# Record cleaning arm

**What it is.** A free-standing arm that stands beside the platter and carries a small brush over an LP while it plays.

**Who needs it.** Owners of good turntables whose records gather dust and static faster than they care to clean by hand.

## Must fit
- 12-inch LPs: 302 mm across, music from 146 to 60 mm radius, turning clockwise.
- Decks with a free spot centred 180 mm from the spindle. No screws or glue on the deck.
- Record surfaces 20 to 45 mm above the deck, with the arm within 3° of level after one setting-up.
- Lids that leave 85 mm above the deck, with the arm parked.
- The turntable's M4 earth post, up to 0.8 m away.

## Must do
- Press the brush down with 1 to 3 g, with nothing for the owner to adjust.
- Start moving across the record at 50 mg of side force.
- Follow 2 mm of warp each way, and lift 15 mm clear by hand.
- Lead static from brush to earth.
- Park 5 mm or more clear of the record. The stand keeps the same distance.

## Must survive
- 100 N from a thumb on top of the pivot: it still swings freely.
- 10 N down on the parking place, stand held: no lasting bend.
- 0.5 N down on the parking place, stand free: no tipping.
- Being picked up upright without dropping the arm.
- Two LP sides a day for ten years, in a living room, wiped with a damp cloth.

## Business
- 10,000 a year.
- Factory cost up to €12, for a shop price near €60.
- At most 200 g without the earth lead, for sprung decks.
- We are a hi-fi accessory maker with a general machine shop and an assembly room. Regular suppliers cast, forge, extrude, press, mould plastics and rubber, form wire, heat-treat, plate, paint and print.

---

## What the groove and the deck ask for

The groove is the only drive, so friction comes first. At a reach near 150 mm, 50 mg allows about 7.5 g mm at the pivot. Warps need under 1° of tilt, and a 15 mm lift needs 6°. The deck heights spread over 25 mm.

## How long the arm is

The pivot stands 180 mm from the spindle. The brush should trail, so the record must run from pivot towards brush, nearly along the arm.

- Reach 130 mm: 50° off the groove at 60 mm radius.
- Reach 170 mm: up to 21° off, with a longer, heavier beam.
- Reach 152 mm: 16° off at the outer groove and 18° at the inner. I take this; the sweep is 33°.

## A pivot that a groove can push

The moving arm comes to 22 g. I assume friction of 0.3.

| Pivot | At the brief's limit | Verdict |
|---|---|---|
| Upright pin in a bush, plus a hinge | Thrust at 1.5 mm radius: 22 × 0.3 × 1.5 / 152 = 65 mg | Fails 50 mg |
| Two-axis ball-bearing gimbal | Should be free enough, but needs bearings and a yoke | Passed over for its extra pieces; not costed |
| Socket resting on a ball end | Contact radius under 0.1 mm: 22 × 0.3 × 0.1 / 152 = 4 mg | Chosen |

One contact gives swing, lift and roll. A hardened pin carries a 1.6 mm ball on a 1.2 mm needle. A brass cap in the beam has a round socket bottom of 0.9 mm radius. The ball's centre lies about 3.4 mm above the arm's centre of mass, so the arm rights itself from a roll.

The socket's 3.7 mm mouth meets the needle at 12° of tilt. The front-heavy arm then levers the ball against the socket's side with 3.2 N mm / 6 mm = 0.53 N. A straight wall there lifts the arm with 0.53 × tan 12° = 0.11 N, against its weight of 0.22 N. Flared right up to the seat, the wall would stand at 22° and lift with 0.21 N, almost the arm's whole weight. So the socket has 1 mm of straight wall before it flares.

## Two grams, with nothing to adjust

A sliding weight or a spring adds parts and a setting that owners can get wrong. The 1 to 3 g band is wide enough for a fixed weight. Beam front, clamp and brush turn about 660 g mm forward; tail and weight return 330. The remainder gives 330 / 152 = 2.2 g. Misplacing the 12 g weight by 0.3 mm changes that by 0.02 g.

The beam is 12 × 1.21 mm aluminium strip. A plastic beam would break the path for the static.

## Level on every deck

A fixed post set for the middle height would tilt 4.7° at both ends, which fails 3°. A threaded post would turn the parking rest as it rises. So the post slides on a stem, and a set screw bears on a flat of the stem.

The stem stands 27 mm high: 19 mm of travel plus 8 mm still engaged at the top. With the pin's seat above the bore, this makes the post 33 mm long and puts the lowest pivot 50.5 mm above the deck. The brush hangs 24.2 mm below it, so the beam is level on records from 26 to 45 mm. At 20 mm it dips by 6.3 / 152, or 2.4°. More travel would lengthen the post and raise its lowest position.

## Standing free

The base is solid steel, 40 mm across and 13 mm high, about 120 g. At 48 mm it would use all the room beside the record, and its 176 g would take the total to 225 g. In aluminium it would weigh 41 g, and the stand would tip at about 0.4 N.

## Parking

A 2 mm spring wire leaves the post, climbs, and ends in a level leg with a rubber tip, 49 mm out. The beam lies on it with 330 / 50 = 6.6 g. A shallow channel under the beam drops its 0.8 mm lips over the tip's ends. The rest rises with the post.

A 10 N knock bends the wire at the post with 10 × 41 / 0.785 = 520 MPa. Spring-hard wire recovers from that; annealed wire would stay bent.

## Fibres and charge

The bought brush has 7 µm carbon fibres, which enter a groove about 50 µm wide. The beam's nose is bent down by 80°, so the fibres trail. Charge runs through clamp, beam, cap, pin, post, set screw, stem and base to a bought 1 m lead with M4 forks. Anodising is masked at the back of the nose, the cap's hole, the pin's seat and the set screw's thread.

## Pieces and processes at 10,000 a year

| Piece | Material | Process | What it asks of the shape |
|---|---|---|---|
| Base | Steel 11SMnPb30 | Turn, drill, nickel and chrome | Seat and recess cut from the top |
| Foot pad | EPDM | Die-cut adhesive-backed sheet | Flat outline |
| Stem | Stainless 303 | Turn, mill flat | Shoulder to press against |
| Post | 6061-T6 | Turn, drill, anodise | Bore and pin seat blind from opposite ends |
| Pivot pin | Stainless 420 | Turn, harden, grind | Lead-in and shoulder for pressing |
| Rest wire | Spring steel 301 | Wire forming | One bend radius |
| Rest tip | EPDM | Mould | Bore smaller than the wire |
| Beam | 5052-H32 | Progressive die, anodise | Inside bend wider than the thickness |
| Pivot cap | Brass C260 | Cold head, nickel and chrome | No undercut, straight knurl |
| Counterweight | Steel S235 | Saw from flat bar, plate | Constant section |
| Rest pad | 5052-H32 | Stamp and bend | Plain channel |
| Brush clamp | 5052-H32 | Stamp and fold | The beam's strip, fold left open |

Screws, earth lead and brush are bought.

## Putting it together

1. Press the stem into the base; stick on the pad.
2. Press the pin into the post, bond in the wire with its leg level, push on the tip.
3. Slide the post onto the stem, fit the set screw, then the earth lead.
4. Crimp the clamp on the brush over conductive glue.
5. Press the cap into the beam from below. Bond on the weight in centring jaws, then the rest pad and the brush head.
6. Set the arm on the pin.

## Check against the brief

- LP coverage: met, 146 to 60 mm in a 33° sweep.
- Free-standing: met, on a rubber pad.
- Level within 3°: met, 2.4° at worst.
- Lid: met, 73 mm parked at the highest setting.
- Earth lead: met, 1 m. Conduction through the pivot: to be tested.
- Brush force: met, 2.2 g.
- Side force: about 4 mg estimated; to be tested.
- Warp and lift: met, 12° each way, or 32 mm at the brush.
- Clearance from the record: met, base 9 mm and parked beam 18 mm.
- Thumb, 100 N: to be tested. I expect a slight dimple in the brass seat, at an estimated 1300 MPa; with 0.2 mm of contact radius the arm would still swing at 22 × 0.3 × 0.2 / 152 = 9 mg. Above the lowest setting only the set screw's friction holds the post up, so the tightening torque that carries 100 N must be worked out and specified.
- Knock, 10 N with the stand held: met in the wire, 520 MPa against a yield above 900 MPa; its bond is to be tested.
- Tipping: met, (146 × 19.5 + 22 × 4.5) / 31.5 = 94 g, or 0.9 N. A harder knock does tip a stand that nobody holds.
- Picked up upright: 0.11 N of lift against 0.22 N; to be tested. Only weight holds the arm on, so it falls off if the stand is turned over.
- Ten years' use and wiping: to be tested. The brush cannot be renewed; if it wears out sooner, the bonded brush head must be made detachable.
- Mass: met, 169 g.
- Cost: not costed; suppliers' prices and assembly times have to be added up against the €12 before release. The point pivot, fixed weight, bar and strip stock, and one strip for beam and clamp serve it.

design.py (build123d, millimetres) builds the pieces and their assembly, and ends with product, the parts list, where each made piece names the folder of its shop programs. Its other words: bodies: what moves as one, the first standing still; joins: how the copies of a body hold; joints: a tree, each at 0 in the pose drawn; after: joints that move first; holds_by: the pair that keeps a setting, or hand, or load; lifts_off: kept on by its weight, or free to be pulled out; stops: copies that meet at the end of a range; cables: drawn only; order: each copy with the way it comes from, and how far; show: about six seconds of the product at work; set: formed after fitting; comes_out: pulls right out; yearly: how many are made in a year; spec: the ratings, loads, sizes and flows of such a product; turn: leaves its place by turning.

FILE: design.py
from math import acos, asin, atan2, cos, degrees, hypot, radians, sin, tan

from build123d import *

# Base and foot pad
FOOT_D, FOOT_T = 39, 1
BASE_D, BASE_H, BASE_CHAMFER = 40, 13, 1.2
EDGE = 0.5  # the usual chamfer or radius
RECESS_D = 17  # takes the foot of the post
RECESS_DEPTH, RECESS_CHAMFER = 3, 0.2
SEAT_D, SEAT_MOUTH_D = 5, 5.4  # reamed for the stem

# Earth terminal and lead
EARTH_D, EARTH_PITCH, EARTH_L = 4, 0.7, 6  # ISO 7045 M4 screw in the back of the base
EARTH_HEAD_D, EARTH_HEAD_H, EARTH_HEAD_R = 8, 3.1, 1.5
CROSS_L, CROSS_W, CROSS_DEPTH = 4.4, 1, 2  # its cross recess
EARTH_BEARING, EARTH_HEIGHT, EARTH_DEPTH, EARTH_MOUTH_D = 30, 6, 10, 4.4  # its hole
TAG_D, TAG_SLOT, TAG_T, TAG_L = 8, 4.3, 0.6, 10  # crimped forks for M4, as on a turntable's earth post
BARREL_D, BARREL_L, CABLE_D = 2.7, 4, 1.5
TAG_DIP, CABLE_END = 15, 32

# Stem and height lock
TRAVEL = 19  # levels the beam on records 26 to 45 above the deck
BORE_D, BORE_DEPTH = 6, 27.5  # reamed in the post
STEM_D, STEM_H = BORE_D - 0.1, BORE_DEPTH - 0.5
SPIGOT_D, SPIGOT_L = SEAT_D + 0.03, 9  # pressed into the base up to its shoulder
FLAT_OFFSET = 2  # the set screw bears on a flat, whose upper end stops the post
LOCK_D, LOCK_PITCH, LOCK_L = 3, 0.5, 6  # ISO 4026 M3 set screw in the back of the post
LOCK_TIP_D, LOCK_KEY, LOCK_KEY_DEPTH = 2, 1.5, 2  # its flat point and hexagon socket
LOCK_HEIGHT, LOCK_MOUTH_D = 5, 3.4  # its hole, above the foot of the post

# Post and pivot pin
POST_D, POST_H, POST_CONE_H = 16, 33, 4
POST_TOP_D = 5
PIN_HOLE_D, PIN_HOLE_DEPTH, PIN_MOUTH_D = 2, 4, 2.4  # reamed seat; the pin is pressed down to its floor
PIN_D, PIN_L = PIN_HOLE_D + 0.015, 10.5  # length up to the centre of the point
PRESS_LEAD, PRESS_ANGLE = 0.6, 15  # lead-in of pin and spigot
NEEDLE_D = 1.2  # above the shoulder that the punch bears on
POINT_R = 0.8  # a ball, which can tilt in a straight-walled socket and is blunt when the beam is off

# Rest
WIRE_D, WIRE_BEND_R = 2, 4  # spring-hard, so that a knock leaves the rest at its height
WIRE_MOUTH_D = 3
WIRE_CHAMFER = 0.2
WIRE_HOLE_D, WIRE_SEAT = 2.05, 4.8  # through the post's wall, with room for retaining compound
WIRE_HEIGHT, WIRE_KNEE, WIRE_REACH = 22, 14, 49
WIRE_CLIMB, WIRE_LEG = 23, 12.5
TIP_D, TIP_L, TIP_EDGE = 4, 10, 0.5
TIP_BORE_D, TIP_BORE_DEPTH = 1.7, 8.5  # stretched over the wire
REST_BEARING = -28  # degrees from the beam

# Beam, pivot cap, counterweight and rest pad
BEAM_W, BEAM_T, CORNER_R = 12, 1.21, 0.7  # slit coil of a stock gauge
BEAM_FRONT, BEAM_TAIL = 150, 38
NOSE_L, NOSE_ANGLE, NOSE_R = 11.5, 80, 1.5
DOME_D, DOME_H = 6, 2
CAP_HOLE_D = DOME_D - 0.1  # the cap's knurled neck bites into it, without play
FLANGE_D, FLANGE_T = 7.5, 0.8  # the beam lies on it
SKIRT_D, SKIRT_L, MOUTH_D = 5, 4, 3.7  # at full tilt the mouth bears on the needle
SOCKET_R, SOCKET_WALL = 0.9, 1  # the point turns in the round bottom; the straight wall keeps it in at full tilt
PIVOT_RISE = 0.5  # the centre of the point lies above the beam's top face
WEIGHT_L, WEIGHT_T = 25.4, 5  # 12 g of steel leave 2.2 g on the brush
PAD_L, PAD_LIP, PAD_AT = 10, 0.8, 50  # its two lips drop over the ends of the rest tip when the beam is parked
PAD_T = PAD_R = 0.3  # a shallow channel of thin strip

# Brush and its clamp
CLAMP_T = CLAMP_R = BEAM_T
CLAMP_LEG = 7
CLAMP_PINCH = 4  # degrees by which the rear leg is closed on the brush
TONGUE_W = 9  # front leg, bonded behind the nose
BINDER_W, BINDER_L = 10.5, 8
TUFT_L, TUFT_W, TUFT_T, TUFT_LEAN = 11.5, 12.5, 3.5, 1
TUFT_TRIM = 90 - NOSE_ANGLE  # the end lies flat on the record when the beam is level
TUFT_STRANDS, STRAND_SHARE = 12, 0.6

# Places
DROOP = 10
BASE_TOP = FOOT_T + BASE_H
POST_Z = BASE_TOP - RECESS_DEPTH
PIN_Z = POST_Z + POST_H - PIN_HOLE_DEPTH
PIVOT_Z = PIN_Z + PIN_L
FLAT_FROM, FLAT_TO = LOCK_HEIGHT - LOCK_D / 2 - EDGE, LOCK_HEIGHT + LOCK_D / 2 + TRAVEL
PIN_FOOT_R = PIN_D / 2 - PRESS_LEAD * tan(radians(PRESS_ANGLE))
PIN_OUTLINE = [(PIN_FOOT_R, 0), (PIN_D / 2, PRESS_LEAD), (PIN_D / 2, PIN_HOLE_DEPTH), (NEEDLE_D / 2, PIN_HOLE_DEPTH + (PIN_D - NEEDLE_D) / 2)]
NECK_ANGLE = degrees(acos(NEEDLE_D / 2 / POINT_R))
SPIGOT_FOOT_R = SPIGOT_D / 2 - PRESS_LEAD * tan(radians(PRESS_ANGLE))
WIRE_ROOT = POST_D / 2 - WIRE_SEAT
WIRE_RISE = (WIRE_REACH - WIRE_KNEE) * tan(radians(WIRE_CLIMB))
SOCKET_CENTRE = PIVOT_RISE + POINT_R - SOCKET_R
CAP_OUTLINE = [(SOCKET_R, SOCKET_CENTRE - SOCKET_WALL), (MOUTH_D / 2, -BEAM_T - SKIRT_L), (SKIRT_D / 2, -BEAM_T - SKIRT_L),
               (FLANGE_D / 2, -BEAM_T - FLANGE_T), (FLANGE_D / 2, -BEAM_T), (DOME_D / 2, -BEAM_T)]
CLAMP_GAP = CLAMP_R * (1 + cos(radians(CLAMP_PINCH))) - CLAMP_LEG * sin(radians(CLAMP_PINCH))
UPWARD = (Align.CENTER, Align.CENTER, Align.MIN)


def make_foot_pad():
    with BuildPart() as pad:
        with BuildSketch():
            Circle(FOOT_D / 2)
        extrude(amount=FOOT_T)
    return pad.part


def make_base():
    with BuildPart() as base:
        Cylinder(BASE_D / 2, BASE_H, align=UPWARD)
        chamfer(base.edges().sort_by(Axis.Z)[-1], BASE_CHAMFER)
        chamfer(base.edges().sort_by(Axis.Z)[0], EDGE)
        with Locations((0, 0, BASE_H)):
            Hole(RECESS_D / 2, RECESS_DEPTH)
        chamfer(base.edges(Select.LAST).sort_by(Axis.Z)[-1], RECESS_CHAMFER)
        with Locations((0, 0, BASE_H - RECESS_DEPTH)):
            CounterSinkHole(SEAT_D / 2, SEAT_MOUTH_D / 2, BASE_H, 90)
        with Locations(Plane((0, BASE_D / 2, EARTH_HEIGHT), z_dir=(0, 1, 0))):
            CounterSinkHole(EARTH_D / 2, EARTH_MOUTH_D / 2, EARTH_DEPTH, 90)
    return base.part


def make_earth_screw():
    with BuildPart() as screw:
        Cylinder(EARTH_HEAD_D / 2, EARTH_HEAD_H, align=UPWARD)
        fillet(screw.edges().sort_by(Axis.Z)[-1], EARTH_HEAD_R)
        with BuildSketch():
            Circle(EARTH_D / 2)
        extrude(amount=-EARTH_L)
        with BuildSketch(Plane.XY.offset(EARTH_HEAD_H)):
            Rectangle(CROSS_L, CROSS_W)
            Rectangle(CROSS_W, CROSS_L)
        extrude(amount=-CROSS_DEPTH, mode=Mode.SUBTRACT)
    return screw.part


def make_earth_tag():
    with BuildPart() as tag:
        with BuildSketch():
            Circle(TAG_D / 2)
            Rectangle(TAG_L - BARREL_L, BARREL_D, align=(Align.MIN, Align.CENTER))
            SlotCenterPoint((-TAG_D / 2, 0), (0, 0), TAG_SLOT, mode=Mode.SUBTRACT)
        extrude(amount=TAG_T)
        with BuildSketch(Plane.YZ.offset(TAG_L)), Locations((0, BARREL_D / 2)):
            Circle(BARREL_D / 2)
        extrude(amount=-BARREL_L)
    return tag.part


def make_stem():
    with BuildPart() as stem:
        with BuildSketch(Plane.XZ):
            Polygon((0, -SPIGOT_L), (SPIGOT_FOOT_R, -SPIGOT_L), (SPIGOT_D / 2, PRESS_LEAD - SPIGOT_L), (SPIGOT_D / 2, 0),
                    (STEM_D / 2, 0), (STEM_D / 2, STEM_H), (0, STEM_H), align=None)
        revolve()
        chamfer(stem.edges().filter_by(GeomType.CIRCLE).sort_by(Axis.Z)[-1], EDGE)
        with Locations((-FLAT_OFFSET, 0, FLAT_FROM)):
            Box(STEM_D, STEM_D, FLAT_TO - FLAT_FROM, align=(Align.MAX, Align.CENTER, Align.MIN), mode=Mode.SUBTRACT)
    return stem.part


def make_set_screw():
    with BuildPart() as screw:
        with BuildSketch():
            Circle(LOCK_D / 2)
        extrude(amount=-LOCK_L)
        chamfer(screw.edges().sort_by(Axis.Z)[0], (LOCK_D - LOCK_TIP_D) / 2)
        with BuildSketch():
            RegularPolygon(LOCK_KEY / 2, 6, major_radius=False)
        extrude(amount=-LOCK_KEY_DEPTH, mode=Mode.SUBTRACT)
    return screw.part


def make_post():
    with BuildPart() as post:
        with BuildSketch(Plane.XZ):
            Polygon((0, 0), (POST_D / 2, 0), (POST_D / 2, POST_H - POST_CONE_H), (POST_TOP_D / 2, POST_H), (0, POST_H), align=None)
        revolve()
        chamfer(post.edges().filter_by(GeomType.CIRCLE).sort_by(Axis.Z)[0], EDGE)
        with Locations(-Plane.XY):
            CounterSinkHole(BORE_D / 2, BORE_D / 2 + EDGE, BORE_DEPTH, 90)
        with Locations(Plane((-POST_D / 2, 0, LOCK_HEIGHT), z_dir=(-1, 0, 0))):
            CounterSinkHole(LOCK_D / 2, LOCK_MOUTH_D / 2, POST_D / 2, 90)
        with Locations((0, 0, POST_H)):
            CounterSinkHole(PIN_HOLE_D / 2, PIN_MOUTH_D / 2, PIN_HOLE_DEPTH, 90)
        with Locations(Plane((POST_D / 2, 0, WIRE_HEIGHT), z_dir=(1, 0, 0))):
            CounterSinkHole(WIRE_HOLE_D / 2, WIRE_MOUTH_D / 2, POST_D / 2, 90)
    return post.part


def make_pivot_pin():
    with BuildPart() as pin:
        with BuildSketch(Plane.XZ):
            with BuildLine():
                point = CenterArc((0, PIN_L), POINT_R, -NECK_ANGLE, 90 + NECK_ANGLE)
                Polyline(point @ 1, (0, 0), *PIN_OUTLINE, point @ 0)
            make_face()
        revolve()
    return pin.part


def make_rest_wire():
    with BuildPart() as wire:
        with BuildLine():
            FilletPolyline((WIRE_ROOT, 0, 0), (WIRE_KNEE, 0, 0), (WIRE_REACH, 0, WIRE_RISE), (WIRE_REACH, WIRE_LEG, WIRE_RISE), radius=WIRE_BEND_R)
        with BuildSketch(Plane.YZ.offset(WIRE_ROOT)):
            Circle(WIRE_D / 2)
        sweep()
        chamfer(wire.faces().filter_by(GeomType.PLANE).edges(), WIRE_CHAMFER)
    return wire.part


def make_rest_tip():
    with BuildPart() as tip:
        Cylinder(TIP_D / 2, TIP_L, align=UPWARD)
        fillet(tip.edges().sort_by(Axis.Z)[-1], TIP_EDGE)
        Cylinder(TIP_BORE_D / 2, TIP_BORE_DEPTH, align=UPWARD, mode=Mode.SUBTRACT)
    return tip.part


def make_beam():
    corner = Vector(-BEAM_FRONT, 0)
    with BuildPart() as beam:
        with BuildSketch(Plane.YZ):
            with BuildLine():
                FilletPolyline((BEAM_TAIL, 0), corner, corner + Vector(-NOSE_L, 0).rotate(Axis.Z, NOSE_ANGLE), radius=NOSE_R + BEAM_T)
                offset(amount=BEAM_T, side=Side.LEFT)
            make_face()
        extrude(amount=BEAM_W / 2, both=True)
        fillet(beam.edges().group_by(SortBy.LENGTH)[0], CORNER_R)
        Hole(CAP_HOLE_D / 2)
    return beam.part


def make_pivot_cap():
    with BuildPart() as cap:
        with BuildSketch(Plane.XZ):
            with BuildLine():
                seat = CenterArc((0, SOCKET_CENTRE), SOCKET_R, 0, 90)
                Polyline(seat @ 0, *CAP_OUTLINE, (DOME_D / 2, 0))
                TangentArc((0, DOME_H), (DOME_D / 2, 0), tangent=(1, 0))
                Line(seat @ 1, (0, DOME_H))
            make_face()
        revolve()
    return cap.part


def make_counterweight():
    with BuildPart() as weight:
        with BuildSketch(Plane.YZ):
            RectangleRounded(WEIGHT_L, WEIGHT_T, EDGE)
        extrude(amount=BEAM_W / 2, both=True)
    return weight.part


def make_rest_pad():
    with BuildPart() as pad:
        with BuildSketch(Plane.XZ):
            with BuildLine():
                FilletPolyline((BEAM_W / 2, -PAD_T - PAD_LIP), (BEAM_W / 2, 0), (-BEAM_W / 2, 0), (-BEAM_W / 2, -PAD_T - PAD_LIP), radius=PAD_R + PAD_T)
                offset(amount=PAD_T, side=Side.LEFT)
            make_face()
        extrude(amount=PAD_L / 2, both=True)
    return pad.part


def clamp_inside(pinch):
    """The clamp's inner face from the side: front leg, fold and rear leg."""
    with BuildLine(mode=Mode.PRIVATE) as inside:
        Line((-CLAMP_R, -CLAMP_LEG), (-CLAMP_R, 0))
        fold = CenterArc((0, 0), CLAMP_R, 180, -180 - pinch)
        Line(fold @ 1, fold @ 1 + (fold % 1) * CLAMP_LEG)
    return inside.wire()


def make_brush_clamp(pinch=CLAMP_PINCH):
    with BuildPart() as clamp:
        with BuildSketch(Plane.XY.offset(-CLAMP_LEG)), Locations((0, -CLAMP_R - CLAMP_T / 2)):
            Rectangle(BEAM_W, CLAMP_T)
        sweep(path=Plane.YZ * clamp_inside(pinch))
        with BuildSketch(Plane.XZ), Locations((0, -CLAMP_LEG)), GridLocations(TONGUE_W + BEAM_W, 0, 2, 1):
            RectangleRounded(BEAM_W, 2 * CLAMP_LEG, CORNER_R)
        extrude(amount=CLAMP_R + CLAMP_T, mode=Mode.SUBTRACT)
        leg_ends = clamp.edges().filter_by_position(Axis.Z, -CLAMP_LEG - EDGE, -CLAMP_LEG + EDGE)
        fillet(leg_ends.group_by(SortBy.LENGTH)[0], CORNER_R)
    return clamp.part


def make_brush_binder():
    back = CLAMP_GAP - CLAMP_R
    with BuildPart() as binder:
        with BuildSketch(Plane.YZ):
            with BuildLine() as outline:
                add(clamp_inside(CLAMP_PINCH))
                rear, front = outline.vertices().sort_by(Axis.Y)[:2]
                Polyline(rear, (back, -BINDER_L), (-CLAMP_R, -BINDER_L), front)
            make_face()
        extrude(amount=BINDER_W / 2, both=True)
    return binder.part


def make_brush_tuft():
    with BuildPart() as tuft:
        for width, depth, centre in ((BINDER_W, CLAMP_GAP, (0, 0, 0)), (TUFT_W, TUFT_T, (0, -TUFT_LEAN, -TUFT_L))):
            strand = STRAND_SHARE * depth
            with BuildSketch(Plane(centre)):
                Rectangle(width - strand, depth - strand)
                with GridLocations((width - strand) / (TUFT_STRANDS - 1), depth - strand, TUFT_STRANDS, 2):
                    Circle(strand / 2)
        loft(ruled=True)
        split(bisect_by=Plane((0, -TUFT_LEAN - TUFT_T / 2, -TUFT_L)).rotated((TUFT_TRIM, 0, 0)))
    return tuft.part


BASE = Location((0, 0, FOOT_T), (0, 0, EARTH_BEARING))
TERMINAL = BASE * Location((0, BASE_D / 2, EARTH_HEIGHT), (-90, 0, TAG_DIP))
TAGS = [TERMINAL, BASE * Location((0, CABLE_END, -FOOT_T))]

if __name__ == "__main__":
    post = Location((0, 0, POST_Z), (0, 0, REST_BEARING - 90))
    rest = post * Location((0, 0, WIRE_HEIGHT))
    arm = Location((0, 0, PIVOT_Z), (DROOP, 0, 0)) * Location((0, 0, -PIVOT_RISE))
    nose = arm * Location((0, -BEAM_FRONT, 0), (NOSE_ANGLE - 90, 0, 0))
    head = nose * Location((0, BEAM_T + CLAMP_T + CLAMP_R, CLAMP_LEG - NOSE_L))
    assembly = Compound(children=[
        BASE * make_base(),  # Base-1
        Location((0, 0, 0)) * make_foot_pad(),  # Foot pad-1
        *[place * make_earth_tag() for place in TAGS],  # Earth tag
        TERMINAL * Location((0, 0, TAG_T)) * make_earth_screw(),  # Earth screw-1
        post * make_stem(),  # Stem-1
        post * Location((-FLAT_OFFSET - LOCK_L, 0, LOCK_HEIGHT), (0, -90, 0)) * make_set_screw(),  # Set screw-1
        post * make_post(),  # Post-1
        Location((0, 0, PIN_Z)) * make_pivot_pin(),  # Pivot pin-1
        rest * make_rest_wire(),  # Rest wire-1
        rest * Location((WIRE_REACH, WIRE_LEG - TIP_BORE_DEPTH, WIRE_RISE), (-90, 0, 0)) * make_rest_tip(),  # Rest tip-1
        arm * make_beam(),  # Beam-1
        arm * make_pivot_cap(),  # Pivot cap-1
        arm * Location((0, BEAM_TAIL - WEIGHT_L / 2, -BEAM_T - WEIGHT_T / 2)) * make_counterweight(),  # Counterweight-1
        arm * Location((0, -PAD_AT, -BEAM_T)) * make_rest_pad(),  # Rest pad-1
        head * make_brush_clamp(),  # Brush clamp-1
        head * make_brush_binder(),  # Brush binder-1
        head * Location((0, CLAMP_GAP / 2 - CLAMP_R, -BINDER_L)) * make_brush_tuft(),  # Brush tuft-1
    ])

LEVEL, PARKED, LIFTED = DROOP, DROOP + 1.6, DROOP + 8  # on a record 26 above the deck, on the rest, in the hand
RIM = (MOUTH_D / 2, PIVOT_RISE + BEAM_T + SKIRT_L)
RIM_STOP = atan2(*RIM) - asin(NEEDLE_D / 2 / hypot(*RIM))  # the rim of the socket meets the needle
LIFT_STOP, ROLL_STOP = DROOP + degrees(RIM_STOP), degrees(acos(cos(RIM_STOP) / cos(radians(DROOP))))
WARP = 0.8  # degrees, for 2 mm at the brush
SWING = [REST_BEARING - 166.3, REST_BEARING + 166.3]  # lifted over the rest, until the counterweight meets the wire
OVER_REST, LEAD_IN, SWEEP = REST_BEARING + 10.5, REST_BEARING - 15, 33  # record radii 146 to 60, with the post 180 from the spindle
BRUSH = f"carbon fibre strip brush cut {BINDER_W} wide, 200000 fibres of 7 micron, {TUFT_L} free, trimmed at {TUFT_TRIM} deg, root 2.2 thick in conductive tape"
REST_WAY = Vector(0, -1, 0).rotate(Axis.Z, REST_BEARING)
EARTH_WAY = Vector(0, 1, 0).rotate(Axis.Z, EARTH_BEARING)
BARRELS = [Plane(place * Location((TAG_L, 0, BARREL_D / 2))) for place in TAGS]
product = {
    "name": "Record cleaning arm",
    "yearly": 10000,
    "pieces": {
        "Base": {"folder": "base", "material": "free-cutting steel 11SMnPb30", "finish": "satin chrome"},
        "Foot pad": {"folder": "foot_pad", "material": "rubber EPDM", "finish": "black rubber"},
        "Earth screw": {"bought": f"ISO7045 M{EARTH_D}x{EARTH_L}", "finish": "zinc steel"},
        "Earth tag": {"bought": f"fork terminal M{EARTH_D}, crimped on a 1 m turntable earth lead", "material": "brass C260", "finish": "tin", "grams": 0.3},
        "Stem": {"folder": "stem", "material": "stainless steel 303", "finish": "stainless steel"},
        "Set screw": {"bought": f"ISO4026 M{LOCK_D}x{LOCK_L}"},
        "Post": {"folder": "post", "material": "aluminium 6061-T6", "finish": "anodised aluminium"},
        "Pivot pin": {"folder": "pivot_pin", "material": "stainless steel 420", "finish": "stainless steel"},
        "Rest wire": {"folder": "rest_wire", "material": "stainless spring steel 301", "finish": "stainless steel"},
        "Rest tip": {"folder": "rest_tip", "material": "rubber EPDM", "finish": "black rubber"},
        "Beam": {"folder": "beam", "material": "aluminium 5052-H32", "finish": "anodised aluminium"},
        "Pivot cap": {"folder": "pivot_cap", "material": "brass C260", "finish": "chrome"},
        "Counterweight": {"folder": "counterweight", "material": "mild steel S235", "finish": "satin chrome"},
        "Rest pad": {"folder": "rest_pad", "material": "aluminium 5052-H32", "finish": "aluminium"},
        "Brush clamp": {"folder": "brush_clamp", "material": "aluminium 5052-H32", "finish": "aluminium", "set": True},
        "Brush binder": {"bought": BRUSH, "material": "conductive tape", "finish": "white plastic", "grams": 0.2},  # bright tape
        "Brush tuft": {"bought": BRUSH, "material": "carbon fibre", "finish": "black felt", "grams": 0.15},  # bare fibres
    },
    "bodies": {
        "base": ["Base-1", "Foot pad-1", "Stem-1", "Earth screw-1", "Earth tag-1", "Earth tag-2"],
        "screw": ["Set screw-1"],
        "post": ["Post-1", "Pivot pin-1", "Rest wire-1", "Rest tip-1"],
        "arm": ["Beam-1", "Pivot cap-1", "Counterweight-1", "Rest pad-1", "Brush clamp-1", "Brush binder-1", "Brush tuft-1"],
    },
    # Static charge runs from the fibres through clamp, beam, cap, pin, post, set screw, stem and base into the earth lead.
    "cables": [{"d": CABLE_D, "finish": "grey plastic",
                "through": [["base", [*end.origin], [*end.x_dir * way]] for end, way in zip(BARRELS, (1, -1))]}],
    "joins": [
        ["Foot pad-1", "Base-1", "glue"],  # self-adhesive
        ["Stem-1", "Base-1", "press"],
        ["Pivot pin-1", "Post-1", "press"],
        ["Rest wire-1", "Post-1", "glue"],  # cured in a jig that plugs the bore and holds the last leg level
        ["Rest tip-1", "Rest wire-1", "press"],  # grips by its stretch
        ["Pivot cap-1", "Beam-1", "press"],  # from below, up to its flange
        ["Counterweight-1", "Beam-1", "glue"],  # acrylic adhesive, cured in jaws that centre it on the beam's edges, against a stop at the tail
        ["Rest pad-1", "Beam-1", "glue"],  # self-adhesive
        ["Brush tuft-1", "Brush binder-1", "glue"],  # bought as one: the fibres run on up inside the tape
        ["Brush clamp-1", "Brush binder-1", "glue"],  # the open-sided fold is crimped on the root, over conductive glue
        ["Brush clamp-1", "Beam-1", "glue"],  # conductive epoxy, on bare metal
    ],

    "joints": [
        {"name": "height", "type": "slide", "on": "base", "moves": "post", "at": [0, 0, POST_Z], "axis": [0, 0, 1], "range": [0, TRAVEL],
         "after": {"lock": 180}, "holds_by": ["Set screw-1", "Stem-1"]},
        {"name": "lock", "type": "screw", "on": "post", "moves": "screw", "at": [0, 0, POST_Z + LOCK_HEIGHT], "axis": [*-REST_WAY], "pitch": LOCK_PITCH,
         "range": [0, 360 * LOCK_L / LOCK_PITCH], "comes_out": True},
        # Point pivot: tilt is the swing across the record, lean the lift from the deck, turn the roll.
        # The axis is that of the roll; the arm is kept on by its weight and lifts off straight up
        {"name": "pivot", "type": "ball", "on": "post", "moves": "arm", "at": [0, 0, PIVOT_Z], "axis": [0, -1, 0],
         "range": {"tilt": SWING, "lean": [0, LIFT_STOP], "turn": [-ROLL_STOP, ROLL_STOP]},
         "after": {"pivot.lean": LIFTED}, "lifts_off": True, "holds_by": "hand"},  # let go, it sinks onto record, rest, deck or the socket's rim
    ],
    "stops": [
        {"joint": "lock", "at": 0, "between": ["Set screw-1", "Stem-1"]},
        {"joint": "height", "at": 0, "between": ["Post-1", "Base-1"]},
        {"joint": "height", "at": TRAVEL, "between": ["Set screw-1", "Stem-1"]},
        {"joint": "pivot.lean", "at": LIFT_STOP, "between": ["Pivot cap-1", "Pivot pin-1"]},
        *[{"joint": "pivot.tilt", "at": end, "between": ["Counterweight-1", "Rest wire-1"]} for end in SWING],
    ],
    "order": [
        {"put": ["Base-1"]},
        {"put": ["Stem-1"], "from": [0, 0, 1], "travel": 15},
        {"put": ["Foot pad-1"], "from": [0, 0, -1], "travel": 10},
        {"group": "post", "steps": [
            {"put": ["Post-1"]},
            {"put": ["Pivot pin-1"], "from": [0, 0, 1], "travel": 15},
            {"put": ["Rest wire-1"], "from": [*REST_WAY], "travel": 15},
            {"put": ["Rest tip-1"], "from": [cos(radians(REST_BEARING)), sin(radians(REST_BEARING)), 0], "travel": 15}]},
        {"put": ["@post"], "from": [0, 0, 1], "travel": 30},
        {"put": ["Set screw-1"], "from": [*-REST_WAY], "travel": 20},
        {"put": ["Earth tag-1", "Earth tag-2"], "from": [*EARTH_WAY], "travel": 10},
        {"put": ["Earth screw-1"], "from": [*EARTH_WAY], "travel": 10},
        {"group": "head", "steps": [
            {"put": ["Brush binder-1", "Brush tuft-1"]},
            {"put": ["Brush clamp-1"], "from": [0, 0, 1], "travel": 15}]},
        {"group": "arm", "steps": [
            {"put": ["Beam-1"]},
            {"put": ["Pivot cap-1"], "from": [0, sin(radians(DROOP)), -cos(radians(DROOP))], "travel": 10},
            {"put": ["Counterweight-1", "Rest pad-1"], "from": [0, 0, -1], "travel": 15},
            {"put": ["@head"], "from": [0, 0, -1], "travel": 20}]},
        {"put": ["@arm"], "from": [0, 0, 1], "travel": 20},
    ],
    "show": [
        {"move": {"pivot.lean": LIFTED}, "seconds": 0.7},
        {"move": {"pivot.tilt": LEAD_IN}, "seconds": 0.8},
        {"move": {"pivot.lean": LEVEL}, "seconds": 0.5},
        *[{"move": {"pivot.tilt": LEAD_IN - SWEEP * quarter / 4, "pivot.lean": LEVEL + warp}, "seconds": 0.6, "steady": True}
          for quarter, warp in enumerate((WARP, -WARP, WARP, 0), 1)],
        {"move": {"pivot.lean": LIFTED}, "seconds": 0.5},
        {"move": {"pivot.tilt": OVER_REST}, "seconds": 1},
        {"move": {"pivot.lean": PARKED}, "seconds": 0.5},
    ],
    "spec": {"size": [43, 186, 56.5], "grams": 169, "loads": [
        {"on": "Pivot cap-1", "newtons": 100, "way": [0, 0, -1]},  # a thumb on the dome
        {"on": "Rest tip-1", "newtons": 10, "way": [0, 0, -1]}]},  # a knock, with the base held
}
